**To: Design. Subject: kick-off, standard-size analog servo with metal gears**

Our online store sells to builders of model cars and small robots. They want a strong standard servo that drops into the usual bay. Most returns in this class are for stripped gears, broken mounting ears, or an output driven past its end by a wrong transmitter setting. Ours has to survive all three, and a 1 m drop in a padded envelope.

**Must fit**
- Panel opening 41 x 20.7 mm; four 4.5 mm mounting holes on 49 x 9.5 mm.
- Output axis on the long centreline, 10.1 mm from the middle of the opening.
- Any 25-tooth horn, 5.9 mm over the teeth, held by an M3 screw.
- Receiver pins 0.64 mm square on 2.54 mm pitch; lead at least 230 mm.
- At most 30 mm deep below the mounting face, and 19 mm from that face to the top of the output.

**Must do**
- Supply 4.8 to 6 V, drawing no more than 3 A.
- At 6 V: 1.28 N m (13 kg cm) at stall, for seconds; 333°/s unloaded; 0.43 N m in repeated moves.
- Carry 1.3 kg on a 100 mm arm, and 128 N sideways at the top of the output, which is stall on a 10 mm horn.
- Travel 90° each way from a 1520 µs pulse, at 11.1 µs per degree.
- Free play at the output no more than 1.5°.
- Mass no more than 65 g.
- Keep out workshop and track dust. It need not be waterproof.
- Owners must be able to reach the gears with one ordinary screwdriver.

**Business**
We plan 100,000 a year. The shelf price is about $20, so parts and labour together must stay under $8. We are a small-gear and plastics shop: our finest gear hob is module 0.3, and assembly is by hand.

# The design

**What the load asks of the train**

I start at the output. 1.28 N m on a 10 mm horn is 128 N sideways, and 1.3 kg at 100 mm is the same torque. The 3 A limit caps the motor: at 6 V the circuit needs at least 2 ohms. A bought brushed motor, 17 mm across and 20 long with 2.2 ohms, takes about 2.6 A through lead and bridge and gives 7.8 mN m. A coreless motor would answer faster, but the $8 target rules it out.

333°/s is 55.5 rpm. The motor runs at 17,000 rpm unloaded, so the ratio can't exceed about 300, and friction needs some of that. Torque needs at least 1.28 / 0.0078 = 164 before losses. I aim between the two, at four spur stages.

**Getting four stages into a 41 mm opening**

With each stage on its own axis, the centre distances add up to 9 + 9 + 9 + 11 = 38 mm. Half a motor and half an output gear bring that to 55 mm, and I have about 38 inside the walls. A motor lying down would need a right-angle stage. So the motor stands upright at the far end and the train folds back and forth between two pins. The output is at x = 10.1, the centre pin 11 mm from it, and the end pin another 9 mm on, directly above the motor's shaft.

At module 0.3, our finest hob, a 9 mm centre distance gives 60 teeth to share. I take 10:50, then 12:48 twice, and 13:42 at module 0.4 on the 11 mm distance. That is 5 x 4 x 4 x 3.23 = 258. The torque is reached if teeth and pins pass 1.28 / (0.0078 x 258) = 64 %, or 89 % a stage. The speed needs 14,300 rpm, which leaves about 16 % of the motor's torque for drag.

The second wheel has to turn on the motor's own axis, above the motor pinion. I make it a hat. A fixed hood on the gear deck covers the pinion and carries the end pin, and the hat turns round the hood with 0.3 mm between them.

**Which metal where**

Allowing for losses, the tooth forces at stall are about 5, 17, 60 and 152 N. Force over face width and module, times a form factor near 4, gives root stresses of about 60, 150, 400 and 430 MPa. Free-cutting brass would yield in the last two stages, so wheel 3 and the output gear are hardened 42CrMo4, like the three pinions on pins. Wheel 2 can be brass, and wheel 1, the fastest, aluminium. The motor pinion is brass, pressed on the shaft.

Flat wheels 1 and 3 are blanked from strip, broached and hobbed; the hat is turned. Pinions are turned, reamed and hobbed. The teeth of each steel pinion are turned down at one end and pressed into a toothed hole in its wheel, so teeth carry the torque and not friction.

The output gear combines wheel, hub, spline, stop lug and a slot. Cut from bar, that is a string of set-ups, so price and volume point to metal injection moulding. Only the thread, the slot's flanks and two bearing seats are then machined.

**Holding the shafts**

Gear 3 is pushed the same way by both its meshes, with 152 + 60 = about 210 N on the centre pin. A 2 mm hardened pin between two brass bushes sees about 450 to 550 MPa in bending, depending on where in the bushes it bears. A 1.5 mm pin would see 2.4 times as much. The end pin carries far less and stays at 1.5 mm.

The output needs two ball bearings. One can't sit wholly under the output wheel, because wheel 1 sweeps through there and leaves only 2.3 mm. I sink a 6 x 12 x 3 bearing into the gear's underside, on a hollow post of the deck. The second, in the top case, has the same bore and outside but is sealed against dust, which makes it 4 mm wide. Their centres are 8.6 mm apart. The horn puts 128 x 16.5 / 8.6 = 246 N on the upper one and the mesh adds 36, so it sees about 280 N against a static rating of 295.

The 5 kilohm potentiometer sits under the deck, and its shaft comes up through the post. Its 1.5 mm tab enters a 1.46 mm slot in the output gear, so feedback adds no play.

**Past the end of travel**

Wrong pulses will arrive, so the gears mustn't be the stop. The lug lands flat on a moulded stop in the top case at 100° each way. At stall that is about 190 N on 3.2 mm², or 59 MPa. The potentiometer's 220° track is longer than the 200° between stops.

**The case**

Three mouldings in PA6-GF30 weigh about 13 g. The same volume in aluminium would be near 26 g and take the servo to about 69 g, over the limit. At 100,000 a year the moulds pay for themselves. The middle case holds motor and board below its deck and the gears above, so it is open at both ends. Its lips enter the top case 0.02 mm tight a side, because the two mouldings together hold the gear pins upright. The flanges are 2.5 mm thick, each with a gusset, since they take the knocks.

Stepped lips hinder dust along parts of both seams; a gasket would add cost for waterproofing nobody asked for. A rubber grommet is trapped at the lower seam, where it squeezes the lead.

**Wiring, assembly, service**

The analog amplifier, on a 16.6 x 17.4 mm board of catalogue parts, lies beside the motor under the potentiometer. Three cores go to the receiver, two wires to the motor, and three to the potentiometer with a loop long enough to lift the board out.

The lower bush and the end pin go into the middle case first, then the potentiometer and motor from below, the latter screwed from above. The soldered board and lead follow. Gear 1 slides in sideways above the motor pinion, drops into mesh, and the centre pin locks it. Gear 2, the output gear and gear 3 go on from above, then grease and the top case, with its bushes and bearing already pressed in. Neutral is set at a trimmer through the open bottom before the cover goes on. Four 2 x 30 screws from below hold all three mouldings, so a single cross-head screwdriver opens the gears.

**Check against the brief**

The control board has three limits to keep: on current, on the motor's heat and on the commanded angle. The model shows that board bare. A layout must still show that the parts for all three fit on it, and until then the release is held up.

- Opening and mounting: met; the body is 40.5 x 20.2 mm, with 4.5 mm holes on 49 x 9.5. The grommet stands 4.9 mm out, so the servo goes in tilted, lead end first.
- Output position, spline and M3: met; 10.1 mm from the middle, 25 teeth measuring 5.9 mm over the tips, and an M3 thread 5.5 mm deep.
- Depth and height: met, 27 mm and 17.7 mm.
- Mass: met on paper for the modelled pieces, 56.3 g. That leaves 8.7 g for wires, the board's parts, solder and grease, which I still have to add up.
- Lead and plug: met, 265 mm, with contacts for 0.64 mm pins on 2.54 mm pitch.
- Current: met at stall, 2.6 A at 6 V. Reversing at full speed would nearly double that for an instant and miss the 3 A. So the bridge has a limiter set at 2.8 A within 5 %, which is 2.66 to 2.94 A. It is to be tested in reversals, which it slows.
- Stall torque, and 1.3 kg at 100 mm: to be tested; both rest on the 64 %.
- Speed: to be tested, with the margin above.
- 4.8 V supply: to be tested; expect about a fifth less torque and speed.
- 0.43 N m in repeated moves: to be tested. Held still for minutes it will probably overheat the motor. Stall puts 2.6² x 2.2 = 15 W into it, which without a cut-out could burn fingers or start a fire. So the board adds up the motor's heat from its current, through short pauses too, and cuts the drive in time. Tests must set that limit and show how a held load then sinks.
- 128 N sideways: met on paper, but with only a few per cent in hand at the upper bearing.
- Travel: the stops leave 10° beyond each end; pulse scaling is to be tested.
- Over-travel: to be tested. Running into a stop at full speed I estimate 420 N and 100 MPa at the stop's root, against about 110 for nylon in room air. The struck face fares worse, at 420 / 3.2 = 131 MPa. These are the weakest spots, and unless the lug is kept off them, the stop needs a larger face or a metal insert. The same blow loads teeth and centre pin to about 2.2 times their stall stress. A wrong pulse that lasts would also keep the motor stalled. At 2.2 x 150 = 330 MPa brass wheel 2 is about at its yield point, and a wrong setting would repeat the blow, so the board holds the commanded angle to 95° each way, halfway between the end of travel and the stops. Tests must show that a loaded horn, braked within the current limit, doesn't run on into them.
- Free play: to be tested. The teeth give 0.4°, the last mesh being set closer because it counts most; with play on the pins I expect 0.9°.
- Mounting ears and gears under a knock: not shown. The stress at the flanges' roots and in the teeth must be worked out for a crash, then tested, before release.
- Dust and the 1 m drop: to be tested. Round the output shaft there is a gap of 0.15 mm. Most dust is finer than that and would pass through an open bearing, so the upper one is sealed. It stands 1 mm taller than an open one, and the spline with it; its drag takes some of the speed margin. The weak places for dust are the stretches of seam beside gear 1 and the motor, which have no lip.
- Access with one screwdriver: met.
- Cost: not costed. The brushed motor, the moulded output gear, the blanked wheels and the missing gasket serve it, but quotes for the parts and a timed assembly must first show a total under $8.

design.py (build123d, millimetres) builds the pieces and their assembly, and ends with product, the parts list, where each made piece names the folder of its shop programs. Its other words: bodies: what moves as one, the first standing still; joins: how the copies of a body hold; joints: a tree, each at 0 in the pose drawn; stops: copies that meet at the end of a range; couples: gears, screws, belts and cables; cables: drawn only; order: each copy with the way it comes from, and how far; show: about six seconds of the product at work; yearly: how many are made in a year; spec: the ratings, loads, sizes and flows of such a product; drives: what moves each axis; tools: tool points with their payload. Part 1 of 2:

FILE: design.py
"""Standard-size analog servo with four metal spur stages and two ball bearings.

The output axis is z. The lead leaves at +x, and the motor stands at -x.
The mouldings and the grommet are built in the product's frame; gears, bushes and bought parts on their own axes.
"""
from math import acos, ceil, copysign, cos, pi, radians, sin, tan

from build123d import *


# Case
LENGTH, WIDTH, HEIGHT = 40.5, 20.2, 38  # at the lower seam; to the top of the large boss
TOP_LENGTH, TOP_WIDTH = 40.1, 19.8  # at the upper seam, after the middle case's draft
LOWER_SEAM, UPPER_SEAM, SHOULDER = 4.2, 27, 36
DRAFT, CORNER_R, EDGE_R = 0.5, 0.5, 0.2
WALL, TOP_WALL, INSIDE_R = 1.1, 0.9, 0.3
LIP_H, LIP_T, LIP_PLAY = 0.9, 1, 0.1  # the cover's locating lips
REGISTER_H, REGISTER_GRIP = 1.2, 0.02  # the deck's lips are this tight a side in the top case, and hold the gear axes upright
LEAD_IN, PILOT_PLAY = 0.2, 0.02  # at bores and spigots, a side

# Axes
OUTPUT_X = 10.1
CENTRE_X = OUTPUT_X - 11
END_X = MOTOR_X = CENTRE_X - 9  # the end pin stands over the motor's shaft

# Mounting flanges: standard servo bay, holes on 49 x 9.5
FLANGE_LENGTH, FLANGE_T, FLANGE_R = 55.5, 2.5, 2.2
MOUNT_PITCH, MOUNT_D, MOUNT_SLOT, MOUNT_BLEND_R = (49, 9.5), 4.5, 2.5, 0.6
GUSSET_T, GUSSET_H, GUSSET_L = 0.8, 1.7, 6.4
EJECTOR_D, EJECTOR_DEPTH = 2.4, 0.1

# Top of the case
REBATE_W, REBATE_H = 0.5, 0.3
BOSS_D, BLEND_R = 19.6, 2
CAP_D, CAP_TOP, DISC_D, DISC_TOP, SHAFT_HOLE_D = 14.2, 40.2, 11, 40.4, 6.3  # the upper bearing reaches into the cap
RIDGE_W, ARC_R, ARC_TOP = 17.4, 6.9, 37.7
FRAME_X0, FRAME_X1, FRAME_TOP, TAB_D = -14.5, -1.7, 38.55, 5
FRAME_END_RIM, FRAME_SIDE_RIM, FRAME_STEP = 1.15, 0.6, 0.25
FRAME_X = (FRAME_X0 + FRAME_X1) / 2
LABEL_SIZE, LABEL_R, LABEL_T, LABEL_Z = (10.1, 15.8), 1.2, 0.15, 38.35

# Bottom cover and case screws
CHAMFER_W, CHAMFER_H, FLOOR = 1.2, 2.9, 1.2
RECESS_R, RECESS_H = 2.7, 1.2
DIMPLE_D, DIMPLE_H, PIP_D, PIP_Z = 2.6, 0.4, 1, 0.15
SCREW_PITCH = (35.4, 15.4)
SCREW_D, SCREW_L, SCREW_HEAD_D, SCREW_HEAD_H, SCREW_LEAD = 2, 30, 3.3, 1.2, 0.6
SCREW_HOLE_D, SCREW_PILOT_D, SCREW_PILOT_L, COLUMN_R, SCREW_BOSS_R = 2.2, 1.6, 6.5, 1.96, 1.85

# Gear train, (module, teeth, profile shift, backlash off each tooth): 258 : 1 in all, with 0.9 degrees of play at the output
PRESSURE_ANGLE, SHIFT, FREE_MESH, CLOSE_MESH = 20, 0.35, 0.03, 0.015
MOTOR_PINION, WHEEL_1 = (0.3, 10, SHIFT, FREE_MESH), (0.3, 50, -SHIFT, FREE_MESH)
PINION_1, WHEEL_2 = (0.3, 12, SHIFT, FREE_MESH), (0.3, 48, -SHIFT, FREE_MESH)
PINION_2, WHEEL_3 = (0.3, 12, SHIFT, FREE_MESH), (0.3, 48, -SHIFT, FREE_MESH)
PINION_3, OUTPUT_WHEEL = (0.4, 13, SHIFT, CLOSE_MESH), (0.4, 42, -SHIFT, CLOSE_MESH)
MOTOR_TURN, GEAR_1_TURN, GEAR_2_TURN, GEAR_3_TURN = 9, 45, 15, 180  # teeth in mesh at neutral

# Gear stack from the deck up. Each gear rests on its lower face and can rise by END_FLOAT; WHEEL_GAP parts wheels that overlap
DECK_BOTTOM, DECK_TOP = 23.6, 24.9
END_FLOAT, WHEEL_GAP, HUB_PROUD = 0.2, 0.4, 0.05
GEAR_1_Z, WHEEL_1_T, WHEEL_2_T, OUTPUT_WHEEL_T, WHEEL_3_T = 25.2, 1, 1.5, 3.5, 2
WHEEL_2_Z = GEAR_1_Z + WHEEL_1_T + WHEEL_GAP
PINION_3_Z = OUTPUT_WHEEL_Z = WHEEL_2_Z + WHEEL_2_T + WHEEL_GAP
OUTPUT_WHEEL_TOP = OUTPUT_WHEEL_Z + OUTPUT_WHEEL_T
WHEEL_3_Z = OUTPUT_WHEEL_TOP + WHEEL_GAP
PINION_2_Z, PINION_TOP = 30.7, WHEEL_3_Z + WHEEL_3_T + HUB_PROUD
PINION_1_L, PINION_2_L, PINION_3_L = PINION_3_Z - GEAR_1_Z, PINION_TOP - PINION_2_Z, PINION_TOP - PINION_3_Z
HAT_D, HAT_H, HAT_BORE, HAT_WEB = 10, WHEEL_3_Z - WHEEL_GAP - WHEEL_2_Z, 8, 1.2
# Seats of the shortened teeth that drive a wheel, (pilot diameter, tip diameter, press on the tips, points along the broach's flank)
FINE_SEAT = (3.3, 3.9, 0.06, 2)  # the teeth bite into aluminium and brass as a knurl does
COARSE_SEAT = (4.8, 5.6, 0.03, 5)  # hardened wheel 3 follows the involute and presses lightly, so that the pinion's bore stays free on its pin
HOOD_D, HOOD_FRONT, HOOD_CEILING, HOOD_TOP = 7.4, 1, 28.3, 29.8
GEAR_WAY_R = 7.95  # room for wheel 1, which slides in from the side

# Gear pins and their bushes. At stall gear 3 puts 210 N on the centre pin, which bends by 0.025 at 450 MPa
CENTRE_PIN_D, CENTRE_PIN_L, CENTRE_BUSH_D = 2, 14, 4
END_PIN_D, END_PIN_L, END_BUSH_D, END_PIN_Z, END_PIN_PRESS = 1.5, 8, 3, 28.8, 0.015
PINION_PLAY, BUSH_PLAY, NYLON_PRESS, BUSH_L = 0.03, 0.01, 0.03, 1.6
LOWER_BUSH_Z, UPPER_BUSH_Z = GEAR_1_Z - BUSH_L, PINION_TOP + END_FLOAT

# Output: two bearings MR126 as (bore, outside, width), each rated 295 N static. The upper one is sealed against dust, and wider.
BEARING, SEALED_W, LOWER_BEARING_Z, UPPER_BEARING_Z = (6, 12, 3), 4, 26.7, 34.8
RING_T, RING_RELIEF, RING_EDGE, OUTPUT_FLOAT = 0.8, 0.15, 0.15, 0.15
POST_D, POST_L, POST_SHOULDER_D, POST_BORE, POST_RIB = 6.01, 2.9, 7.4, 3.2, (3, 1.5)
UPPER_SEAT_D, LOWER_SEAT_D, JOURNAL_D = 11.96, 11.99, 5.99
SKIRT_D, HUB_D, HUB_TOP = 14, 6.8, UPPER_BEARING_Z - OUTPUT_FLOAT
SLOT_W, SLOT_L, SLOT_DEPTH = 1.46, 4.5, 2.2  # grips the potentiometer's tab by 0.04
# The output works within 90 degrees each way. Beyond that a lug on its wheel lands flat on a stop in the top case: 190 N on 3.2 mm2 at stall
STOP_ANGLE, STOP_T, STOP_Z, STOP_ROOT_R = 100, 7, OUTPUT_WHEEL_TOP + 2 * OUTPUT_FLOAT, 0.3
STOP_CORE_D, STOP_CORES = 1.2, ((5.6, 7), (3.6, 8.2))  # cored behind the face and in the tail, so that roof and wall do not sink
LUG_W, LUG_R, LUG_TOP, LUG_ROOT_R = 2.2, 7.65, 34.4, 1.5
# The spline takes any 25T servo horn, held by an M3 screw.
SPLINE_TEETH, SPLINE_D, SPLINE_ROOT_D, SPLINE_LAND = 25, 5.9, 5.3, 0.1
SPLINE_Z, SPLINE_TOP, SPLINE_CHAMFER = 39.4, 44.7, 0.55
HORN_THREAD, HORN_THREAD_L, HORN_DRILL_D, HORN_DRILL_L, HORN_SINK_D = 3, 5.5, 2.5, 7.5, 3.4

# Motor
MOTOR_D, MOTOR_L, MOTOR_Z, MOTOR_SHAFT_D = 17, 20, 22.8, 1.5
MOTOR_NOSE_D, MOTOR_NOSE_H, MOTOR_TAG_Y, MOTOR_TAG_H = 4.5, 1.2, 5.5, 1.4
ARMATURE_D, ARMATURE_L, END_PLAY = 11.5, 11, 0.05
MOTOR_PINION_Z, MOTOR_PINION_L, MOTOR_PINION_BORE = 24.7, 2.2, 1.48
MOTOR_SCREW_PITCH, MOTOR_SCREW_D, MOTOR_SCREW_L, MOTOR_SCREW_Z = 12, 1.6, 3, MOTOR_Z + 1.3
MOTOR_PAD_W, CRADLE_X, CRADLE_Y, RIB_T = 7.4, -1.75, 4.5, 0.9

# Potentiometer
POT_W, POT_H, POT_PILOT_D, POT_PILOT_H, POT_SHAFT_D, POT_TAB_T = 11, 5, 4.2, 0.7, 3, 1.5
POT_EAR_T, POT_SCREW_PITCH, POT_BOSS_D = 0.8, 14.6, 3.3
POT_SCREW_D, POT_SCREW_L, POT_SCREW_HEAD_D, POT_SCREW_HEAD_H, POT_SCREW_LEAD, POT_SCREW_PILOT = 1.6, 4, 2.8, 1, 0.5, 1.3
POT_PIN_PITCH, POT_PIN_Y, POT_PIN_L = 2.5, -3.5, 2
POT_Z = DECK_BOTTOM - POT_H - 0.15  # it seats on its ears, clear of the deck
SLOT_Z = LOWER_BEARING_Z + BEARING[2] + RING_RELIEF

# Control board and its wire holes, in the board's frame
BOARD_SIZE, BOARD_R, BOARD_T, BOARD_X, BOARD_Z = (16.6, 17.4), 0.5, 1, 7.2, 10
LEDGE_PITCH, LEDGE_W, LEDGE_Y, BOARD_PLAY = 13.6, 1.4, 7.9, 0.15
LEAD_HOLES, LEAD_HOLE_D, LEAD_BEND_R = [(6.8, -2.2), (6.8, 0), (6.8, 2.2)], 0.9, 4
MOTOR_HOLES, MOTOR_HOLE_D = [(2, 7), (2, -7)], 0.8
POT_HOLES, POT_HOLE_D = [(-4.6, -7), (-2.6, -7), (-0.6, -7)], 0.6

# Grommet, as (width, height, corner radius), and lead
GROMMET_FLANGE, GROMMET_FLANGE_T = (7.2, 5.6, 0.7), 1.25
GROMMET_ROOT, GROMMET_TIP, GROMMET_L, GROMMET_BLEND_R = (6, 3.6, 1.1), (5.5, 2.5, 1.1), 4.9, 0.35
GROMMET_NECK, GROMMET_COLLAR, GROMMET_COLLAR_T = (6.1, 3.1, 0.5), (7.4, 4.2, 0.5), 1
GROMMET_NOTCH = (5.8, 2.8, 0.5)  # squeezes the neck's rubber by a fifth onto the lead
CORE_D, MOTOR_WIRE_D, POT_WIRE_D = 1.5, 1, 0.7
SLACK_Y, SLACK_Z = 4.5, 13.9  # loop in the potentiometer's wires
DROOP_X = 38  # where the lead reaches the floor
CURL_X, PLUG_X, PLUG_Y = 72.5, 63, 6.5
LEAD_BENDS = ((26, 180), (10, -48.5), (10, 277), (10, -48.5), (19.5, -180))  # (radius, turn): 265 of lead, doubled and curled
PLUG_SIZE, PLUG_PITCH, CRIMP_DEPTH = (14, 7.9, 2.6), 2.54, 3  # JR servo socket for 0.64 square pins

ON_BASE = (Align.CENTER, Align.CENTER, Align.MIN)
HANGING = (Align.CENTER, Align.CENTER, Align.MAX)


def level(z):
    return Plane.XY.offset(z)


def across(x):
    """A plane across the lead, at the lower seam."""
    return Plane((x, 0, LOWER_SEAM), x_dir=(0, 1, 0), z_dir=(1, 0, 0))


def lean(height):
    """What the draft takes off a side over this height."""
    return height * tan(radians(DRAFT))


def drill_point(diameter):
    return diameter / 2 / tan(radians(59))


def rims(builder, diameter, z):
    """The round edges of this diameter at this height."""
    return [e for e in builder.edges().filter_by(GeomType.CIRCLE) if abs(2 * e.radius - diameter) < 1e-4 and abs(e.arc_center.Z - z) < 1e-4]


def corner_blocks(radius):
    """The four corners of the case, out from this radius round each case screw."""
    with BuildSketch(mode=Mode.PRIVATE) as blocks:
        with GridLocations(SCREW_PITCH[0] + 2 * radius, SCREW_PITCH[1] + 2 * radius, 2, 2):
            RectangleRounded(4 * radius, 4 * radius, radius)
    return blocks.sketch


def room(length, width, column_r, floor, ceiling):
    """The drafted room between walls and screw columns, with its sizes at the floor."""
    less = lean(ceiling - floor)
    with BuildPart(mode=Mode.PRIVATE) as space:
        with BuildSketch(level(ceiling)):
            Rectangle(length - 2 * less, width - 2 * less)
            add(corner_blocks(column_r + less), mode=Mode.SUBTRACT)
        extrude(amount=floor - ceiling, taper=-DRAFT)
        fillet(space.edges().group_by(Axis.Z)[-1], INSIDE_R)
    return space.part


def ridge_outline(inset):
    """The raised top: the round boss over the output, blended into the ridge over the gears."""
    with BuildSketch(mode=Mode.PRIVATE) as ridge:
        with Locations((OUTPUT_X, 0)):
            Circle(BOSS_D / 2 - inset)
            Rectangle(OUTPUT_X - FRAME_X0 - inset, RIDGE_W - 2 * inset, align=(Align.MAX, Align.CENTER))
        fillet(ridge.vertices().filter_by_position(Axis.X, 0, OUTPUT_X), BLEND_R + inset)
    return ridge.sketch


def tip_d(gear):
    module, teeth, shift, _ = gear
    return module * (teeth + 2 + 2 * shift)


def root_d(gear):
    module, teeth, shift, _ = gear
    return module * (teeth - 2.5 + 2 * shift)


def flank(gear, inner_d, outer_d, count=5):
    """(radius, half the tooth's angle) along an involute flank; it is radial inside the base circle."""
    module, teeth, shift, backlash = gear
    angle = radians(PRESSURE_ANGLE)
    base_r = module * teeth / 2 * cos(angle)
    at_base = (pi / 2 + 2 * shift * tan(angle) - backlash / module) / teeth + tan(angle) - angle
    radii = [(inner_d + (outer_d - inner_d) * k / (count - 1)) / 2 for k in range(count)]
    rolls = [acos(min(base_r / r, 1)) for r in radii]
    return [(r, at_base - tan(roll) + roll) for r, roll in zip(radii, rolls)]


def polar(radius, angle):
    return radius * cos(angle), radius * sin(angle)


def gear_outline(gear):
    """A spur gear with a tooth on +x."""
    side, pitch = flank(gear, root_d(gear), tip_d(gear)), 2 * pi / gear[1]
    (root_r, root_half), (tip_r, _) = side[0], side[-1]
    with BuildSketch(mode=Mode.PRIVATE) as outline:
        with BuildLine():
            for middle in (k * pitch for k in range(gear[1])):
                rising = [polar(r, middle - half) for r, half in side]
                falling = [polar(r, middle + half) for r, half in reversed(side)]
                Spline(*rising)
                ThreePointArc(rising[-1], polar(tip_r, middle), falling[0])
                Spline(*falling)
                ThreePointArc(falling[-1], polar(root_r, middle + pitch / 2), polar(root_r, middle + pitch - root_half))
        make_face()
    return outline.sketch


def seat_corners(pinion, seat):
    """The toothed hole that is broached in a wheel for its pinion's shortened teeth."""
    inner_d, outer_d, _, points = seat
    side, pitch = flank(pinion, inner_d, outer_d, points), 2 * pi / pinion[1]
    tooth = [(r, -half) for r, half in side] + side[::-1]
    return [polar(r, k * pitch + half) for k in range(pinion[1]) for r, half in tooth]


def spline_corners():
    """The V teeth of the output spline, with a land at tip and root."""
    pitch = 2 * pi / SPLINE_TEETH
    tooth = [(d / 2, middle + side * SPLINE_LAND / d) for d, middle in ((SPLINE_D, 0), (SPLINE_ROOT_D, pitch / 2)) for side in (-1, 1)]
    return [polar(r, k * pitch + angle) for k in range(SPLINE_TEETH) for r, angle in tooth]


def make_top_case():
    inner = (TOP_LENGTH - 2 * TOP_WALL, TOP_WIDTH - 2 * TOP_WALL)
    flange_top, ceiling, roof = UPPER_SEAM + FLANGE_T, SHOULDER - WALL, HEIGHT - WALL
    ridge_foot = SHOULDER - 2 * REBATE_H
    seat_top = UPPER_BEARING_Z + SEALED_W
    with BuildPart() as case:
        # Flanges with four open holes
        with BuildSketch(level(UPPER_SEAM)):
            RectangleRounded(FLANGE_LENGTH, TOP_WIDTH, FLANGE_R)
        extrude(amount=FLANGE_T, taper=DRAFT)
        fillet(case.edges().group_by(Axis.Z)[-1], EDGE_R)
        with BuildSketch(level(UPPER_SEAM)) as holes:
            with GridLocations(*MOUNT_PITCH, 2, 2):
                Circle(MOUNT_D / 2)
            with GridLocations(MOUNT_PITCH[0] + MOUNT_D, MOUNT_PITCH[1], 2, 2):
                Rectangle(MOUNT_D, MOUNT_SLOT)
            fillet([v for v in holes.vertices() if MOUNT_PITCH[0] < 2 * abs(v.X) < MOUNT_PITCH[0] + MOUNT_D], MOUNT_BLEND_R)
        extrude(amount=FLANGE_T, taper=-DRAFT, mode=Mode.SUBTRACT)
        with Locations(level(UPPER_SEAM)), GridLocations(MOUNT_PITCH[0], 0, 2, 1):
            Cylinder(EJECTOR_D / 2, EJECTOR_DEPTH, align=ON_BASE, mode=Mode.SUBTRACT)
        # Gearbox walls, with a fine rebate all round the top edge
        for inset, low, high in ((0, UPPER_SEAM, SHOULDER - REBATE_H), (REBATE_W, SHOULDER - REBATE_H, SHOULDER)):
            with BuildSketch(level(low)):
                RectangleRounded(TOP_LENGTH - 2 * inset, TOP_WIDTH - 2 * inset, CORNER_R - lean(UPPER_SEAM - LOWER_SEAM))
            extrude(amount=high - low, taper=DRAFT)
            fillet(case.edges().group_by(Axis.Z)[-1], EDGE_R / 2)
        # A gusset on each flange, with a rounded crest
        with BuildPart() as gussets:
            with BuildSketch(Plane.XZ):
                root, reach = TOP_LENGTH / 2 - EDGE_R, TOP_LENGTH / 2 + GUSSET_L
                for side in (1, -1):
                    Polygon(*[(side * x, z) for x, z in ((root, flange_top - 1), (reach, flange_top - 1), (reach, flange_top), (root, flange_top + GUSSET_H))][::side], align=None)
            extrude(amount=GUSSET_T / 2, both=True)
            fillet([e for e in gussets.edges() if e.length > GUSSET_L and e.center().Z > flange_top], GUSSET_T / 3)
        # Large boss, ridge and the arc over gear 2
        with BuildSketch(level(ridge_foot)):
            add(ridge_outline(0))
        extrude(amount=HEIGHT - ridge_foot)
        fillet(case.edges().group_by(Axis.Z)[-1].sort_by(Axis.X)[1:], EDGE_R)
        with Locations((END_X, 0, ridge_foot)):
            Cylinder(ARC_R, ARC_TOP - ridge_foot, align=ON_BASE)
        # Label frame, with a tab over the centre pin and a fine step beside it
        with BuildSketch(level(HEIGHT - EDGE_R)):
            with Locations((FRAME_X, 0)):
                Rectangle(FRAME_X1 - FRAME_X0, RIDGE_W)
            with Locations((CENTRE_X, 0)):
                Circle(TAB_D / 2)
        extrude(amount=FRAME_TOP - HEIGHT + EDGE_R)
        chamfer(case.edges().group_by(Axis.Z)[-1], EDGE_R / 2)
        with Locations((FRAME_X1, 0, HEIGHT - EDGE_R)):
            Box(FRAME_STEP, RIDGE_W, EDGE_R + FRAME_STEP, align=(Align.MIN, Align.CENTER, Align.MIN))
        with Locations((FRAME_X, 0, LABEL_Z)):
            Box(FRAME_X1 - FRAME_X0 - 2 * FRAME_END_RIM, RIDGE_W - 2 * FRAME_SIDE_RIM, 1, align=ON_BASE, mode=Mode.SUBTRACT)
        # Stepped cap over the upper bearing
        for diameter, top, edge_r in ((CAP_D, CAP_TOP, EDGE_R), (DISC_D, DISC_TOP, EDGE_R / 2)):
            with Locations((OUTPUT_X, 0, HEIGHT)):
                Cylinder(diameter / 2, top - HEIGHT, align=ON_BASE)
            fillet(case.edges().group_by(Axis.Z)[-1], edge_r)
        fillet(rims(case, CAP_D, HEIGHT), EDGE_R)
        # Gear room
        add(room(*inner, SCREW_BOSS_R, UPPER_SEAM, ceiling), mode=Mode.SUBTRACT)
        with BuildSketch(level(ceiling - INSIDE_R)):
            add(ridge_outline(WALL - 0.1))
        extrude(amount=roof - ceiling + INSIDE_R, mode=Mode.SUBTRACT)
        with Locations((END_X, 0, ceiling)):
            Cylinder(ARC_R - WALL, ARC_TOP - WALL - ceiling, align=ON_BASE, mode=Mode.SUBTRACT)
        # Bosses for the bearing and the two pin bushes, with a web between them
        with BuildSketch(level(UPPER_BEARING_Z)):
            for x, diameter in ((OUTPUT_X, UPPER_SEAT_D), (CENTRE_X, CENTRE_BUSH_D), (END_X, END_BUSH_D)):
                with Locations((x, 0)):
                    Circle(diameter / 2 + WALL)
            with Locations((END_X, 0)):
                Rectangle(OUTPUT_X - END_X, END_BUSH_D / 2, align=(Align.MIN, Align.CENTER))
        extrude(amount=roof - UPPER_BEARING_Z + 0.1)
        # Two stops for the output gear's lug, which run into the walls and the roof and taper off round wheel 3
        with BuildSketch(mode=Mode.PRIVATE) as walls:
            Rectangle(TOP_LENGTH, TOP_WIDTH - TOP_WALL)
        stops = [Location((OUTPUT_X, 0), side * STOP_ANGLE) * Pos(0, side * (LUG_W + STOP_T) / 2) for side in (1, -1)]
        for low, high, bounds in ((STOP_Z, ceiling, walls.sketch), (ceiling, roof, ridge_outline(WALL / 2))):
            with BuildSketch(level(low)):
                with Locations(*stops):
                    Rectangle(BOSS_D, STOP_T, align=(Align.MIN, Align.CENTER))
                with Locations((OUTPUT_X, 0)):
                    Circle(UPPER_SEAT_D / 2 + LEAD_IN / 2, mode=Mode.SUBTRACT)
                with Locations((CENTRE_X, 0)):
                    Circle(GEAR_WAY_R, mode=Mode.SUBTRACT)  # clear of wheel 3
                add(bounds, mode=Mode.INTERSECT)
            extrude(amount=high - low)
        under_boss = case.edges().filter_by(GeomType.LINE).filter_by_position(Axis.Z, UPPER_BEARING_Z - 0.01, UPPER_BEARING_Z + 0.01)
        fillet(under_boss.sort_by(Axis.X)[-2:], STOP_ROOT_R)  # where the stops' faces meet the bearing's boss
        for (x, y), top in zip(STOP_CORES, (roof, ceiling)):
            with Locations((x, 0, STOP_Z)), GridLocations(0, 2 * y, 1, 2):
                Cone(STOP_CORE_D / 2, STOP_CORE_D / 2 - lean(top - STOP_Z), top - STOP_Z, align=ON_BASE, mode=Mode.SUBTRACT)
        # Bearing seat, whose shoulder touches the outer ring only
        with Locations((OUTPUT_X, 0, UPPER_BEARING_Z)):
            Cylinder(UPPER_SEAT_D / 2, SEALED_W, align=ON_BASE, mode=Mode.SUBTRACT)
            Cone(UPPER_SEAT_D / 2 + LEAD_IN / 2, UPPER_SEAT_D / 2, 2 * LEAD_IN, align=ON_BASE, mode=Mode.SUBTRACT)
        fillet(rims(case, UPPER_SEAT_D, seat_top), RING_EDGE)
        with Locations((OUTPUT_X, 0, seat_top)):
            Cylinder(BEARING[1] / 2 - RING_T, RING_RELIEF, align=ON_BASE, mode=Mode.SUBTRACT)
            Cylinder(SHAFT_HOLE_D / 2, DISC_TOP - seat_top, align=ON_BASE, mode=Mode.SUBTRACT)
        # Seats of the pin bushes, with room above for each pin's end
        for x, bush_d, pin_d, pin_top in ((CENTRE_X, CENTRE_BUSH_D, CENTRE_PIN_D, LOWER_BUSH_Z + CENTRE_PIN_L), (END_X, END_BUSH_D, END_PIN_D, END_PIN_Z + END_PIN_L)):
            with Locations((x, 0, UPPER_BUSH_Z)):
                Cylinder((bush_d - NYLON_PRESS) / 2, BUSH_L, align=ON_BASE, mode=Mode.SUBTRACT)
                Cone(bush_d / 2 + LEAD_IN, (bush_d - NYLON_PRESS) / 2, 2 * LEAD_IN, align=ON_BASE, mode=Mode.SUBTRACT)
                Cylinder(pin_d / 2 + LEAD_IN, pin_top + END_FLOAT - UPPER_BUSH_Z, align=ON_BASE, mode=Mode.SUBTRACT)
        # Pilot holes, in which the case screws form their threads
        with Locations(level(UPPER_SEAM)), GridLocations(*SCREW_PITCH, 2, 2):
            Cylinder(SCREW_PILOT_D / 2, SCREW_PILOT_L, align=ON_BASE, mode=Mode.SUBTRACT)
            Cone(SCREW_D / 2, SCREW_PILOT_D / 2, LEAD_IN, align=ON_BASE, mode=Mode.SUBTRACT)
    return case.part


def hood_bore():
    """The bore that centres the motor's nose, and runs on round its pinion."""
    nose_r, height = MOTOR_NOSE_D / 2 + PILOT_PLAY, HOOD_CEILING - MOTOR_Z
    with BuildPart(mode=Mode.PRIVATE) as bore:
        with Locations((MOTOR_X, 0, MOTOR_Z)):
            Cone(nose_r, nose_r - lean(height), height, align=ON_BASE)
    return bore.part


def middle_skin():
    with BuildPart(mode=Mode.PRIVATE) as skin:
        with BuildSketch(level(LOWER_SEAM)):
            RectangleRounded(LENGTH, WIDTH, CORNER_R)
        extrude(amount=UPPER_SEAM - LOWER_SEAM, taper=DRAFT)
    return skin.part


def make_middle_case():
    inner = (LENGTH - 2 * WALL, WIDTH - 2 * WALL)
    lip = (TOP_LENGTH - 2 * (TOP_WALL - REGISTER_GRIP), TOP_WIDTH - 2 * (TOP_WALL - REGISTER_GRIP))
    tray = (lip[0] - 2 * LIP_T, lip[1] - 2 * LIP_T)
    wall_y = (TOP_WIDTH - WALL) / 2
    half_height = (UPPER_SEAM - LOWER_SEAM) / 2
    with BuildPart() as case:
        add(middle_skin())
        # Notch for the grommet's neck
        with BuildSketch(across(LENGTH / 2)):
            RectangleRounded(*GROMMET_NOTCH)
        extrude(amount=-2 * WALL, mode=Mode.SUBTRACT)
        # Room for motor and electronics, between four screw columns
        add(room(*inner, COLUMN_R, LOWER_SEAM, DECK_BOTTOM), mode=Mode.SUBTRACT)
        # Gear deck, and the lips that locate the top case
        with BuildSketch(level(DECK_TOP)):
            Rectangle(*tray)
            add(corner_blocks(COLUMN_R), mode=Mode.SUBTRACT)
        extrude(amount=UPPER_SEAM - DECK_TOP, mode=Mode.SUBTRACT)
        with BuildSketch(level(UPPER_SEAM)):
            Rectangle(*lip)
            Rectangle(*tray, mode=Mode.SUBTRACT)
            add(corner_blocks(COLUMN_R + LEAD_IN), mode=Mode.SUBTRACT)
            with Locations((CENTRE_X, 0)):
                Rectangle(2 * GEAR_WAY_R, WIDTH, mode=Mode.SUBTRACT)
        extrude(amount=REGISTER_H, taper=DRAFT)
        chamfer(case.edges().group_by(Axis.Z)[-1], LEAD_IN)
        # Ribs beside the motor, and four ledges for the board
        with BuildSketch(level(LOWER_SEAM + LIP_H + LEAD_IN)):
            with Locations((CRADLE_X, 0)), GridLocations(0, wall_y + CRADLE_Y, 1, 2):
                Rectangle(RIB_T, wall_y - CRADLE_Y)
        extrude(amount=DECK_BOTTOM - LOWER_SEAM - LIP_H, taper=-DRAFT)
        with BuildSketch(level(BOARD_Z + BOARD_T + BOARD_PLAY)):
            with Locations((BOARD_X, 0)), GridLocations(LEDGE_PITCH, wall_y + LEDGE_Y, 2, 2):
                Rectangle(RIB_T, wall_y - LEDGE_Y)
        extrude(amount=DECK_BOTTOM - BOARD_Z - BOARD_T, taper=-DRAFT)
        # Motor seat, and the boss for the centre pin's bush
        with BuildSketch(level(MOTOR_Z)):
            with Locations((MOTOR_X, 0)):
                Rectangle(MOTOR_PAD_W, 2 * wall_y)
        extrude(amount=DECK_BOTTOM - MOTOR_Z)
        boss_top = GEAR_1_Z - RING_RELIEF
        with Locations((CENTRE_X, 0, boss_top)):
            Cylinder(CENTRE_BUSH_D / 2 + WALL, boss_top - MOTOR_Z, align=HANGING)
            Cylinder((CENTRE_BUSH_D - NYLON_PRESS) / 2, boss_top - LOWER_BUSH_Z, align=HANGING, mode=Mode.SUBTRACT)
        chamfer(rims(case, CENTRE_BUSH_D - NYLON_PRESS, boss_top), LEAD_IN / 2)
        with Locations((MOTOR_X, 0, DECK_TOP)), GridLocations(0, MOTOR_SCREW_PITCH, 1, 2):
            CounterBoreHole(MOTOR_SCREW_D / 2 + 0.1, MOTOR_SCREW_D + 0.15, DECK_TOP - MOTOR_SCREW_Z, DECK_TOP - MOTOR_Z)
        # Hood over the motor pinion, open toward wheel 1 above the deck only, so that the motor's nose is centred all round. The end pin is pressed into its top
        with BuildSketch(level(DECK_TOP)):
            with Locations((END_X, 0)):
                Circle(HOOD_D / 2)
            with Locations((END_X + HOOD_FRONT, 0)):
                Rectangle(HOOD_D, HOOD_D, align=(Align.MIN, Align.CENTER), mode=Mode.SUBTRACT)
        extrude(amount=HOOD_TOP - DECK_TOP, taper=2 * DRAFT)
        with Locations((END_X, 0, HOOD_CEILING)):
            boss_r, boss_l = MOTOR_NOSE_D / 2 + PILOT_PLAY - lean(HOOD_CEILING - MOTOR_Z), PINION_2_Z - HOOD_CEILING
            Cone(boss_r, boss_r - 2 * lean(boss_l), boss_l, align=ON_BASE)
        add(hood_bore(), mode=Mode.SUBTRACT)
        with Locations((END_X, 0, END_PIN_Z)):
            Cylinder((END_PIN_D - END_PIN_PRESS) / 2, PINION_2_Z - END_PIN_Z, align=ON_BASE, mode=Mode.SUBTRACT)
        chamfer(rims(case, END_PIN_D - END_PIN_PRESS, PINION_2_Z), LEAD_IN / 2)
        # Ribbed post for the lower bearing, with the potentiometer's shaft inside
        with BuildSketch(level(DECK_TOP)):
            with Locations((OUTPUT_X, 0)):
                Circle(POST_SHOULDER_D / 2)
            with Locations((CENTRE_X, 0)):
                Circle(GEAR_WAY_R - 0.1, mode=Mode.SUBTRACT)
        extrude(amount=LOWER_BEARING_Z - DECK_TOP)
        with BuildSketch(level(DECK_TOP)):
            with Locations((OUTPUT_X, 0)):
                Rectangle(POST_RIB[0], tray[1] + LIP_T)
                Rectangle((tray[0] + LIP_T) / 2 - OUTPUT_X, POST_RIB[0], align=(Align.MIN, Align.CENTER))
        extrude(amount=POST_RIB[1])
        with Locations((OUTPUT_X, 0, LOWER_BEARING_Z)):
            Cylinder(POST_D / 2, POST_L, align=ON_BASE)
        chamfer(rims(case, POST_D, LOWER_BEARING_Z + POST_L), LEAD_IN)
        fillet(rims(case, POST_D, LOWER_BEARING_Z), RING_EDGE - 0.02)
        with Locations((OUTPUT_X, 0, DECK_BOTTOM)):
            bore_l = SLOT_Z - DECK_BOTTOM
            Cone(POST_BORE / 2 + lean(bore_l), POST_BORE / 2, bore_l, align=ON_BASE, mode=Mode.SUBTRACT)
            Cylinder(POT_PILOT_D / 2 + PILOT_PLAY, POT_PILOT_H + 0.1, align=ON_BASE, mode=Mode.SUBTRACT)
        # Bosses for the potentiometer's screws
        with Locations((OUTPUT_X, 0, POT_Z + POT_EAR_T)), GridLocations(0, POT_SCREW_PITCH, 1, 2):
            boss_l = DECK_BOTTOM - POT_Z - POT_EAR_T
            Cone(POT_BOSS_D / 2, POT_BOSS_D / 2 + lean(boss_l), boss_l, align=ON_BASE)
            Cylinder(POT_SCREW_PILOT / 2, boss_l, align=ON_BASE, mode=Mode.SUBTRACT)
            Cone(POT_SCREW_D / 2, POT_SCREW_PILOT / 2, LEAD_IN, align=ON_BASE, mode=Mode.SUBTRACT)
        # Holes for the case screws, cored from both ends
        with Locations(level(LOWER_SEAM + half_height)), GridLocations(*SCREW_PITCH, 2, 2):
            waist_r = SCREW_HOLE_D / 2 - 0.05
            Cone(waist_r, waist_r + lean(half_height), half_height, align=ON_BASE, mode=Mode.SUBTRACT)
            Cone(waist_r + lean(half_height), waist_r, half_height, align=HANGING, mode=Mode.SUBTRACT)
    return case.part


def cover_skin():
    """A shallow tray with chamfered edges."""
    with BuildPart(mode=Mode.PRIVATE) as skin:
        for z, inset in ((0, CHAMFER_W), (CHAMFER_H, 2 * lean(LOWER_SEAM - CHAMFER_H)), (LOWER_SEAM, 0)):
            with BuildSketch(level(z)):
                RectangleRounded(LENGTH - 2 * inset, WIDTH - 2 * inset, CORNER_R)
        loft(ruled=True)
    return skin.part


def make_bottom_cover():
    lip = (LENGTH - 2 * (WALL + LIP_PLAY), WIDTH - 2 * (WALL + LIP_PLAY))
    tray = (lip[0] - 2 * LIP_T, lip[1] - 2 * LIP_T)
    collar_w = GROMMET_COLLAR[0] + 2 * LEAD_IN
    with BuildPart() as cover:
        add(cover_skin())
        # Recesses for the screw heads, and the dimple with its pip
        with BuildSketch(level(RECESS_H)):
            add(corner_blocks(RECESS_R))
        extrude(amount=-RECESS_H, taper=-4 * DRAFT, mode=Mode.SUBTRACT)
        with Locations((CENTRE_X, 0, 0)):
            Cone(DIMPLE_D / 2, DIMPLE_D / 2 - DIMPLE_H, DIMPLE_H, align=ON_BASE, mode=Mode.SUBTRACT)
        with Locations((CENTRE_X, 0, PIP_Z)):
            Cone(PIP_D / 2, PIP_D / 2 + 2 * lean(DIMPLE_H), DIMPLE_H, align=ON_BASE)
        # Inside, stepped over the recesses and round the screw columns
        for z, radius in ((FLOOR, RECESS_R + WALL), (RECESS_H + WALL, COLUMN_R)):
            with BuildSketch(level(z)):
                Rectangle(*tray)
                add(corner_blocks(radius), mode=Mode.SUBTRACT)
            extrude(amount=LOWER_SEAM - z, mode=Mode.SUBTRACT)
        with Locations((MOTOR_X, 0, MOTOR_Z - MOTOR_L - 2 * LEAD_IN)):
            Cylinder(MOTOR_D / 2 + 0.15, LOWER_SEAM, align=ON_BASE, mode=Mode.SUBTRACT)
        # Lips that locate the middle case, clear of motor and grommet
        with BuildSketch(level(LOWER_SEAM)):
            Rectangle(*lip)
            Rectangle(*tray, mode=Mode.SUBTRACT)
            add(corner_blocks(COLUMN_R + LEAD_IN), mode=Mode.SUBTRACT)
            Rectangle(LENGTH, collar_w, mode=Mode.SUBTRACT)
            with Locations((MOTOR_X, 0)):
                Rectangle(2 * (SCREW_PITCH[0] / 2 + MOTOR_X - 1), WIDTH, mode=Mode.SUBTRACT)
        extrude(amount=LIP_H)
        chamfer(cover.edges().group_by(Axis.Z)[-1], LEAD_IN / 2)
        # Four fingers that keep the board under its ledges
        with BuildSketch(level(FLOOR)):
            with Locations((BOARD_X, 0)), GridLocations(LEDGE_PITCH, lip[1] - LEDGE_W, 2, 2):
                Rectangle(LEDGE_W, LEDGE_W)
        extrude(amount=BOARD_Z - BOARD_PLAY - FLOOR, taper=DRAFT)
        # Notch for the grommet's neck, and a pocket for its collar
        with BuildSketch(across(LENGTH / 2)):
            RectangleRounded(*GROMMET_NOTCH)
        extrude(amount=-2 * WALL, mode=Mode.SUBTRACT)
        with Locations((lip[0] / 2, 0, LOWER_SEAM)):
            Box(LIP_T + LEAD_IN, collar_w, GROMMET_COLLAR[1] + LEAD_IN, align=(Align.MAX, Align.CENTER, Align.CENTER), mode=Mode.SUBTRACT)
        with GridLocations(*SCREW_PITCH, 2, 2):
            Cylinder(SCREW_HOLE_D / 2, LOWER_SEAM, align=ON_BASE, mode=Mode.SUBTRACT)
    return cover.part


def make_grommet():
    face, back = LENGTH / 2, LENGTH / 2 - WALL - LIP_PLAY
    with BuildPart() as grommet:
        with BuildSketch(across(face)):
            RectangleRounded(*GROMMET_FLANGE)
        extrude(amount=GROMMET_FLANGE_T)
        fillet(grommet.edges().group_by(Axis.X)[-1], EDGE_R)
        for x, section in ((GROMMET_FLANGE_T, GROMMET_ROOT), (GROMMET_L, GROMMET_TIP)):
            with BuildSketch(across(face + x)):
                RectangleRounded(*section)
        loft()
        flange_face = grommet.faces().filter_by(Plane.YZ).sort_by(Axis.X)[1]
        fillet(flange_face.inner_wires()[0].edges(), GROMMET_BLEND_R)
        # Neck in the wall and collar behind it
        with BuildSketch(across(face)):
            RectangleRounded(*GROMMET_NECK)
        extrude(amount=back - face)
        with BuildSketch(across(back)):
            RectangleRounded(*GROMMET_COLLAR)
        extrude(amount=-GROMMET_COLLAR_T)
        with BuildSketch(across(face)):
            SlotOverall(3 * CORE_D, CORE_D)
        extrude(amount=GROMMET_L, both=True, mode=Mode.SUBTRACT)
    return grommet.part


def make_label():
    with BuildPart() as label:
        with BuildSketch():
            RectangleRounded(*LABEL_SIZE, LABEL_R)
        extrude(amount=LABEL_T)
    return label.part


def lug_outline():
    """The hub with the stop lug on +x."""
    with BuildSketch(mode=Mode.PRIVATE) as outline:
        Circle(HUB_D / 2)
        Rectangle(2 * LUG_R, LUG_W, align=(Align.MIN, Align.CENTER))
        fillet(outline.vertices().filter_by_position(Axis.X, 0, HUB_D / 2 - 0.01), LUG_ROOT_R)
        Circle(LUG_R, mode=Mode.INTERSECT)
    return outline.sketch


def make_output_gear():
    """Wheel, stop lug, journal and spline in one; its heights are the product's."""
    with BuildPart() as gear:
        # Spline, chamfered at the top
        with BuildSketch(level(SPLINE_Z)):
            Polygon(*spline_corners(), align=None)
        extrude(amount=SPLINE_TOP - SPLINE_Z)
        with BuildSketch(Plane.XZ):
            Polygon((0, SPLINE_Z), (SPLINE_D / 2, SPLINE_Z), (SPLINE_D / 2, SPLINE_TOP - SPLINE_CHAMFER),
                    (SPLINE_D / 2 - SPLINE_CHAMFER, SPLINE_TOP), (0, SPLINE_TOP), align=None)
        revolve(axis=Axis.Z, mode=Mode.INTERSECT)
        # Journal, hub and skirt
        with BuildSketch(Plane.XZ):
            Polygon((0, LOWER_BEARING_Z), (SKIRT_D / 2, LOWER_BEARING_Z), (SKIRT_D / 2, OUTPUT_WHEEL_Z), (HUB_D / 2, OUTPUT_WHEEL_Z),
                    (HUB_D / 2, HUB_TOP), (JOURNAL_D / 2, HUB_TOP), (JOURNAL_D / 2, SPLINE_Z - LEAD_IN),
                    (SPLINE_D / 2, SPLINE_Z), (0, SPLINE_Z), align=None)
        revolve(axis=Axis.Z)
        # Wheel and stop lug
        with BuildSketch(level(OUTPUT_WHEEL_Z)):
            add(gear_outline(OUTPUT_WHEEL))
        extrude(amount=OUTPUT_WHEEL_T)
        with BuildSketch(level(OUTPUT_WHEEL_TOP)):
            add(lug_outline())
        extrude(amount=LUG_TOP - OUTPUT_WHEEL_TOP)
        # Seat of the lower bearing, and the slot that turns the potentiometer
        with Locations(level(LOWER_BEARING_Z)):
            Cylinder(LOWER_SEAT_D / 2, BEARING[2], align=ON_BASE, mode=Mode.SUBTRACT)
            Cone(LOWER_SEAT_D / 2 + LEAD_IN, LOWER_SEAT_D / 2, LEAD_IN, align=ON_BASE, mode=Mode.SUBTRACT)
            Cylinder(BEARING[1] / 2 - RING_T, SLOT_Z - LOWER_BEARING_Z, align=ON_BASE, mode=Mode.SUBTRACT)
        with BuildSketch(level(SLOT_Z)):
            SlotOverall(SLOT_L, SLOT_W)
        extrude(amount=SLOT_DEPTH, mode=Mode.SUBTRACT)
        chamfer([e for e in gear.edges().filter_by_position(Axis.Z, SLOT_Z - 0.01, SLOT_Z + 0.01) if e.length < SLOT_L], LEAD_IN)
        # M3 for the horn's screw
        with Locations(level(SPLINE_TOP)):
            CounterSinkHole(HORN_THREAD / 2, HORN_SINK_D / 2, HORN_THREAD_L, 90)
            Cylinder(HORN_DRILL_D / 2, HORN_DRILL_L, align=HANGING, mode=Mode.SUBTRACT)
        with Locations(level(SPLINE_TOP - HORN_DRILL_L)):
            Cone(0, HORN_DRILL_D / 2, drill_point(HORN_DRILL_D), align=HANGING, mode=Mode.SUBTRACT)
    return gear.part


def pinion(gear, length, bore, seat=None, seat_from=0, seat_to=0):
    """A pinion; between seat_from and seat_to its teeth are turned down to drive a wheel."""
    with BuildPart() as part:
        extrude(gear_outline(gear), amount=length)
        if seat:
            with BuildSketch(level(seat_from)):
                Circle(tip_d(gear))
                Circle((seat[1] + seat[2]) / 2, mode=Mode.SUBTRACT)
            extrude(amount=seat_to - seat_from, mode=Mode.SUBTRACT)
        Hole(bore / 2)
    return part.part


def make_motor_pinion():
    return pinion(MOTOR_PINION, MOTOR_PINION_L, MOTOR_PINION_BORE)


def make_pinion_1():
    return pinion(PINION_1, PINION_1_L, CENTRE_PIN_D + PINION_PLAY, FINE_SEAT, 0, WHEEL_1_T)


def make_pinion_2():
    return pinion(PINION_2, PINION_2_L, END_PIN_D + PINION_PLAY, FINE_SEAT, 0, WHEEL_2_Z + HAT_H - PINION_2_Z)

def make_pinion_3():
    return pinion(PINION_3, PINION_3_L, CENTRE_PIN_D + PINION_PLAY, COARSE_SEAT, WHEEL_3_Z - PINION_3_Z, PINION_3_L)


def flat_wheel(gear, thickness, its_pinion, seat):
    with BuildPart() as wheel:
        with BuildSketch():
            add(gear_outline(gear))
            Polygon(*seat_corners(its_pinion, seat), align=None, mode=Mode.SUBTRACT)
        extrude(amount=thickness)
    return wheel.part


def make_wheel_1():
    return flat_wheel(WHEEL_1, WHEEL_1_T, PINION_1, FINE_SEAT)


def make_wheel_2():
    """A hat that covers the hood, with its teeth on the brim."""
    with BuildPart() as wheel:
        extrude(gear_outline(WHEEL_2), amount=WHEEL_2_T)
        Cylinder(HAT_D / 2, HAT_H, align=ON_BASE)
        chamfer(wheel.edges().group_by(Axis.Z)[-1], LEAD_IN)
        Cylinder(HAT_BORE / 2, HAT_H - HAT_WEB, align=ON_BASE, mode=Mode.SUBTRACT)
        with BuildSketch():
            Polygon(*seat_corners(PINION_2, FINE_SEAT), align=None)
        extrude(amount=HAT_H, mode=Mode.SUBTRACT)
    return wheel.part


def make_wheel_3():
    return flat_wheel(WHEEL_3, WHEEL_3_T, PINION_3, COARSE_SEAT)


def knurled_bush(diameter, pin_d):
    """A fine straight knurl on its outside grips the moulding."""
    bore_r = (pin_d + BUSH_PLAY) / 2
    with BuildPart() as bush:
        Cylinder(diameter / 2, BUSH_L, align=ON_BASE)
        chamfer(bush.edges().filter_by(GeomType.CIRCLE), LEAD_IN / 2)
        with Locations(level(BUSH_L)):
            CounterSinkHole(bore_r, bore_r + LEAD_IN, BUSH_L, 90)
    return bush.part


def make_pin_bush():
    return knurled_bush(CENTRE_BUSH_D, CENTRE_PIN_D)


def make_end_bush():
    return knurled_bush(END_BUSH_D, END_PIN_D)


def make_control_board():
    with BuildPart() as board:
        with BuildSketch():
            RectangleRounded(*BOARD_SIZE, BOARD_R)
            for holes, diameter in ((LEAD_HOLES, LEAD_HOLE_D), (MOTOR_HOLES, MOTOR_HOLE_D), (POT_HOLES, POT_HOLE_D)):
                with Locations(*holes):
                    Circle(diameter / 2, mode=Mode.SUBTRACT)
        extrude(amount=BOARD_T)
    return board.part


# Bought parts

def make_pin(diameter, length):
    with BuildPart() as pin:
        Cylinder(diameter / 2, length, align=ON_BASE)
        chamfer(pin.edges().filter_by(GeomType.CIRCLE), LEAD_IN / 2)
    return pin.part


def make_inner_ring(width=BEARING[2]):
    bore = BEARING[0]
    with BuildPart() as ring:
        Cylinder(bore / 2 + RING_T, width, align=ON_BASE)
        Hole(bore / 2)
        chamfer(rims(ring, bore, 0) + rims(ring, bore, width), RING_EDGE)
    return ring.part


def make_outer_ring(width=BEARING[2], sunk=0.5):
    """With the balls and their cage or seals, which lie this far below its faces."""
    bore, outside, _ = BEARING
    with BuildPart() as ring:
        Cylinder(outside / 2, width, align=ON_BASE)
        chamfer(ring.edges().filter_by(GeomType.CIRCLE), RING_EDGE)
        Hole(bore / 2 + RING_T + 0.02)
        with Locations(level(0), level(width)):
            Cylinder(outside / 2 - RING_T, 2 * sunk, mode=Mode.SUBTRACT)
    return ring.part


def make_screw(diameter, length, head_d, head_h):
    """Pan head with a cross recess."""
    with BuildPart() as screw:
        Cylinder(head_d / 2, head_h, align=ON_BASE)
        fillet(screw.edges().group_by(Axis.Z)[-1], 0.55 * head_h)
        with BuildSketch(Plane.XZ):
            Polygon((-0.36 * head_d, head_h), (-0.12 * head_d, 0.1), (0.12 * head_d, 0.1), (0.36 * head_d, head_h), align=None)
        wing = extrude(amount=0.1 * head_d, both=True, mode=Mode.PRIVATE)
        with PolarLocations(0, 2, angular_range=180):
            add(wing, mode=Mode.SUBTRACT)
        with Locations(level(head_h)):
            Cone(0.06 * head_d, 0.25 * head_d, head_h - 0.2, align=HANGING, mode=Mode.SUBTRACT)
        Cylinder(diameter / 2, length, align=HANGING)
        chamfer(screw.edges().group_by(Axis.Z)[0], 0.12 * diameter)
    return screw.part


def make_motor_can():
    """Its face lies on z = 0."""
    with BuildPart() as can:
        Cylinder(MOTOR_D / 2, MOTOR_L, align=HANGING)
        fillet(can.edges().group_by(Axis.Z)[-1], 0.6)
        Cylinder(MOTOR_NOSE_D / 2, MOTOR_NOSE_H, align=ON_BASE)
        chamfer(can.edges().group_by(Axis.Z)[-1], LEAD_IN)
        with Locations(level(MOTOR_NOSE_H)):
            Cylinder(MOTOR_SHAFT_D / 2 + 0.02, MOTOR_L + MOTOR_NOSE_H, align=HANGING, mode=Mode.SUBTRACT)
        with Locations(level(-MOTOR_L / 2)):
            Cylinder(ARMATURE_D / 2 + 0.3, ARMATURE_L + 2 * END_PLAY, mode=Mode.SUBTRACT)
        with GridLocations(0, MOTOR_SCREW_PITCH, 1, 2):
            Cylinder(MOTOR_SCREW_D / 2, MOTOR_SCREW_L, align=HANGING, mode=Mode.SUBTRACT)
        with Locations(level(-MOTOR_L)):
            Cylinder(MOTOR_NOSE_D / 2, 1, align=HANGING)  # rear bearing
            with GridLocations(0, 2 * MOTOR_TAG_Y, 1, 2):
                Box(0.3, 1.6, MOTOR_TAG_H, align=HANGING)  # solder tags
    return can.part


def make_motor_rotor():
    with BuildPart() as rotor:
        with Locations(level(END_PLAY - MOTOR_L)):
            Cylinder(MOTOR_SHAFT_D / 2, MOTOR_L - END_PLAY + MOTOR_PINION_Z + MOTOR_PINION_L - MOTOR_Z, align=ON_BASE)
        chamfer(rotor.edges().group_by(Axis.Z)[-1], LEAD_IN)
        with Locations(level(-MOTOR_L / 2)):
            Cylinder(ARMATURE_D / 2, ARMATURE_L)
    return rotor.part


def make_pot_body():
    """Its back lies on z = 0."""
    with BuildPart() as body:
        with BuildSketch():
            RectangleRounded(POT_W, POT_W, 1)
        extrude(amount=POT_H)
        with BuildSketch():
            SlotCenterToCenter(POT_SCREW_PITCH, POT_SCREW_HEAD_D, rotation=90)
            with GridLocations(0, POT_SCREW_PITCH, 1, 2):
                Circle(POT_SCREW_D / 2 + 0.1, mode=Mode.SUBTRACT)
        extrude(amount=POT_EAR_T)
        Cylinder(POT_PILOT_D / 2, POT_H + POT_PILOT_H, align=ON_BASE)
        with Locations(level(1)):
            Cylinder(POT_SHAFT_D / 2 + 0.02, POT_H, align=ON_BASE, mode=Mode.SUBTRACT)
        with Locations((0, POT_PIN_Y, 0)), GridLocations(POT_PIN_PITCH, 0, 3, 1):
            Box(0.8, 0.3, POT_PIN_L, align=HANGING)
    return body.part


def make_pot_shaft():
    with BuildPart() as shaft:
        with Locations(level(1 + END_PLAY)):
            Cylinder(POT_SHAFT_D / 2, SLOT_Z + SLOT_DEPTH - POT_Z - 1.3, align=ON_BASE)
        with Locations(level(SLOT_Z - POT_Z - END_FLOAT)), GridLocations(0, POT_TAB_T + POT_SHAFT_D, 1, 2):
            Box(POT_SHAFT_D, POT_SHAFT_D, POT_H, align=ON_BASE, mode=Mode.SUBTRACT)  # leaves the tab
        chamfer(shaft.edges().group_by(Axis.Z)[-1], LEAD_IN)
    return shaft.part


def make_plug():
    """The cores enter at x = 0. The two chamfers key it in the receiver."""
    length, width, height = PLUG_SIZE
    with BuildPart() as plug:
        Box(length, width, height, align=(Align.MIN, Align.CENTER, Align.MIN))
        chamfer(plug.edges().filter_by(Axis.X).group_by(Axis.Z)[0], 0.6)
        with GridLocations(0, PLUG_PITCH, 1, 3):
            with Locations((0, 0, height / 2)):
                Box(2 * CRIMP_DEPTH, 1.8, 1.8, mode=Mode.SUBTRACT)
            with Locations((length, 0, height / 2)):
                Box(12, 0.8, 0.8, mode=Mode.SUBTRACT)
            with Locations((length - 5, 0, height)):
                Box(3, 1.5, 0.8, mode=Mode.SUBTRACT)  # window of the contact's latch
    return plug.part


def lead_core(side):
    """The way of one core from the board, through the grommet, to the plug; side is -1, 0 or 1 along y."""
    hole_x, hole_y = LEAD_HOLES[side + 1]
    y = side * CORE_D
    way = [([BOARD_X + hole_x, hole_y, BOARD_Z], [0, 0, -1]),
           ([BOARD_X + hole_x, hole_y, LOWER_SEAM + LEAD_BEND_R], [0, 0, -1]),
           ([BOARD_X + hole_x + LEAD_BEND_R, y, LOWER_SEAM], [1, 0, 0]),
           ([LENGTH / 2 + GROMMET_L, y, LOWER_SEAM], [1, 0, 0]),
           ([DROOP_X, y, CORE_D / 2], [1, 0, 0]),
           ([CURL_X, y, CORE_D / 2], [1, 0, 0])]
    at = Location((CURL_X, 0, CORE_D / 2))
    for radius, turn in LEAD_BENDS:
        steps, centre = ceil(abs(turn) / 90), Pos(0, copysign(radius, turn))
        for _ in range(steps):
            at = at * centre * Rot(Z=turn / steps) * centre.inverse()
            way.append((list((at * Pos(0, y)).position), list(at.x_axis.direction)))
    way += [([x, PLUG_Y - side * PLUG_PITCH, PLUG_SIZE[2] / 2], [-1, 0, 0]) for x in (PLUG_X, PLUG_X - CRIMP_DEPTH)]
    return [["case", *point] for point in way]


def motor_wire(hole, side):
    """From a tag of the motor along the floor, and up into the board."""
    x, z = BOARD_X + hole[0], MOTOR_Z - MOTOR_L - 0.9
    return [["case", [MOTOR_X + 0.15, side * MOTOR_TAG_Y, z], [1, 0, 0]],
            ["case", [x - LEAD_BEND_R, side * MOTOR_TAG_Y, z], [1, 0, 0]],
            ["case", [x, hole[1], z + LEAD_BEND_R], [0, 0, 1]],
            ["case", [x, hole[1], BOARD_Z], [0, 0, 1]]]


def pot_wire(hole, place):
    """About 30 long and folded over the board, so that the board comes out of the case on its wires."""
    pin_x, pin_z, z = OUTPUT_X + place * POT_PIN_PITCH, POT_Z - POT_PIN_L, SLACK_Z + place * POT_WIRE_D
    hole_x, hole_y, hole_z = BOARD_X + hole[0], hole[1], BOARD_Z + BOARD_T
    radius = (pin_x - hole_x) / 2
    way = [([pin_x, POT_PIN_Y, pin_z], [0, 0, -1]), ([pin_x, POT_PIN_Y + pin_z - z, z], [0, 1, 0]),
           ([pin_x, SLACK_Y, z], [0, 1, 0]), ([pin_x - radius, SLACK_Y + radius, z], [-1, 0, 0]), ([hole_x, SLACK_Y, z], [0, -1, 0]),
           ([hole_x, hole_y + z - hole_z, z], [0, -1, 0]), ([hole_x, hole_y, hole_z], [0, 0, -1])]
    return [["case", *point] for point in way]


SCREW_PLACES = [(i * SCREW_PITCH[0] / 2, j * SCREW_PITCH[1] / 2) for i, j in ((1, -1), (-1, 1), (1, 1), (-1, -1))]

if __name__ == "__main__":
    bush = make_pin_bush()
    case_screw = make_screw(SCREW_D, SCREW_L, SCREW_HEAD_D, SCREW_HEAD_H)
    motor_screw = make_screw(MOTOR_SCREW_D, MOTOR_SCREW_L, 3.2, 1.3)
    pot_screw = make_screw(POT_SCREW_D, POT_SCREW_L, POT_SCREW_HEAD_D, POT_SCREW_HEAD_H)
    assembly = Compound(children=[
        Location() * make_middle_case(),  # Middle case-1
        Location() * make_top_case(),  # Top case-1
        Location() * make_bottom_cover(),  # Bottom cover-1
        Location() * make_grommet(),  # Grommet-1
        Location((FRAME_X, 0, LABEL_Z)) * make_label(),  # Label-1
        *[Location((x, y, RECESS_H), (180, 0, 0)) * case_screw for x, y in SCREW_PLACES],  # Case screw
        Location((MOTOR_X, 0, MOTOR_Z)) * make_motor_can(),  # Motor can-1
        Location((MOTOR_X, 0, MOTOR_Z)) * make_motor_rotor(),  # Motor rotor-1
        *[Location((MOTOR_X, j * MOTOR_SCREW_PITCH / 2, MOTOR_SCREW_Z)) * motor_screw for j in (-1, 1)],  # Motor screw
        Location((MOTOR_X, 0, MOTOR_PINION_Z), MOTOR_TURN) * make_motor_pinion(),  # Motor pinion-1
        Location((CENTRE_X, 0, GEAR_1_Z), GEAR_1_TURN) * make_wheel_1(),  # First wheel-1
        Location((CENTRE_X, 0, GEAR_1_Z), GEAR_1_TURN) * make_pinion_1(),  # First pinion-1
        Location((END_X, 0, WHEEL_2_Z), GEAR_2_TURN) * make_wheel_2(),  # Second wheel-1
        Location((END_X, 0, PINION_2_Z), GEAR_2_TURN) * make_pinion_2(),  # Second pinion-1
        Location((CENTRE_X, 0, WHEEL_3_Z), GEAR_3_TURN) * make_wheel_3(),  # Third wheel-1
        Location((CENTRE_X, 0, PINION_3_Z), GEAR_3_TURN) * make_pinion_3(),  # Third pinion-1
        Location((CENTRE_X, 0, LOWER_BUSH_Z)) * make_pin(CENTRE_PIN_D, CENTRE_PIN_L),  # Centre pin-1
        Location((END_X, 0, END_PIN_Z)) * make_pin(END_PIN_D, END_PIN_L),  # End pin-1
        Location((CENTRE_X, 0, LOWER_BUSH_Z)) * bush,  # Pin bush-1
        Location((CENTRE_X, 0, UPPER_BUSH_Z + BUSH_L), (180, 0, 0)) * bush,  # Pin bush-2
        Location((END_X, 0, UPPER_BUSH_Z + BUSH_L), (180, 0, 0)) * make_end_bush(),  # End bush-1
        Location((OUTPUT_X, 0, 0)) * make_output_gear(),  # Output gear-1
        Location((OUTPUT_X, 0, LOWER_BEARING_Z)) * make_inner_ring(),  # Lower bearing inner ring-1
        Location((OUTPUT_X, 0, LOWER_BEARING_Z)) * make_outer_ring(),  # Lower bearing outer ring-1
        Location((OUTPUT_X, 0, UPPER_BEARING_Z)) * make_inner_ring(SEALED_W),  # Upper bearing inner ring-1
        Location((OUTPUT_X, 0, UPPER_BEARING_Z)) * make_outer_ring(SEALED_W, 0.1),  # Upper bearing outer ring-1
        Location((OUTPUT_X, 0, POT_Z)) * make_pot_body(),  # Potentiometer body-1
        Location((OUTPUT_X, 0, POT_Z)) * make_pot_shaft(),  # Potentiometer shaft-1
        *[Location((OUTPUT_X, j * POT_SCREW_PITCH / 2, POT_Z), (180, 0, 0)) * pot_screw for j in (-1, 1)],  # Potentiometer screw
        Location((BOARD_X, 0, BOARD_Z)) * make_control_board(),  # Control board-1
        Location((PLUG_X, PLUG_Y, 0), 180) * make_plug(),  # Plug-1
    ])

UP, DOWN = [0, 0, 1], [0, 0, -1]
CASE = {"material": "PA6-GF30", "finish": "#30323a plastic"}
GEAR_STEEL = {"material": "alloy steel 42CrMo4", "finish": "steel"}
BRASS = {"material": "brass C360", "finish": "brass"}
MOTOR = {"bought": "brushed DC motor 17 x 20, shaft 1.5, 6 V, 17000 rpm, 2.2 ohm, stall 8.1 mN m at 2.7 A", "material": "steel"}
POT = {"bought": "servo potentiometer 5k linear, 11 mm, 220 deg, tab shaft 3"}
MR126 = {"bought": "ball bearing MR126 6 x 12 x 3, open, greased", "material": "bearing steel 100Cr6", "finish": "steel"}
SEALED_MR126 = {**MR126, "bought": "ball bearing MR126-2RS 6 x 12 x 4, sealed, greased"}
HARD_PIN = {"material": "bearing steel 100Cr6", "finish": "steel"}
STALL_TORQUE = 1.28  # N m at 6 V. Lead and bridge pass 2.6 A, and 7.8 mN m x 258 gives this as long as teeth and pins pass 64 %


def hinge(name, x, z, **more):
    return {"name": name, "type": "hinge", "on": "case", "moves": name, "at": [x, 0, z], "axis": UP, **more}


def mesh(follows, drive, small, large, between):
    return {"follows": follows, "drive": drive, "ratio": -large[1] / small[1], "between": between}


def put(*copies, way=UP, travel=15):
    return {"put": list(copies), "from": way, "travel": travel}
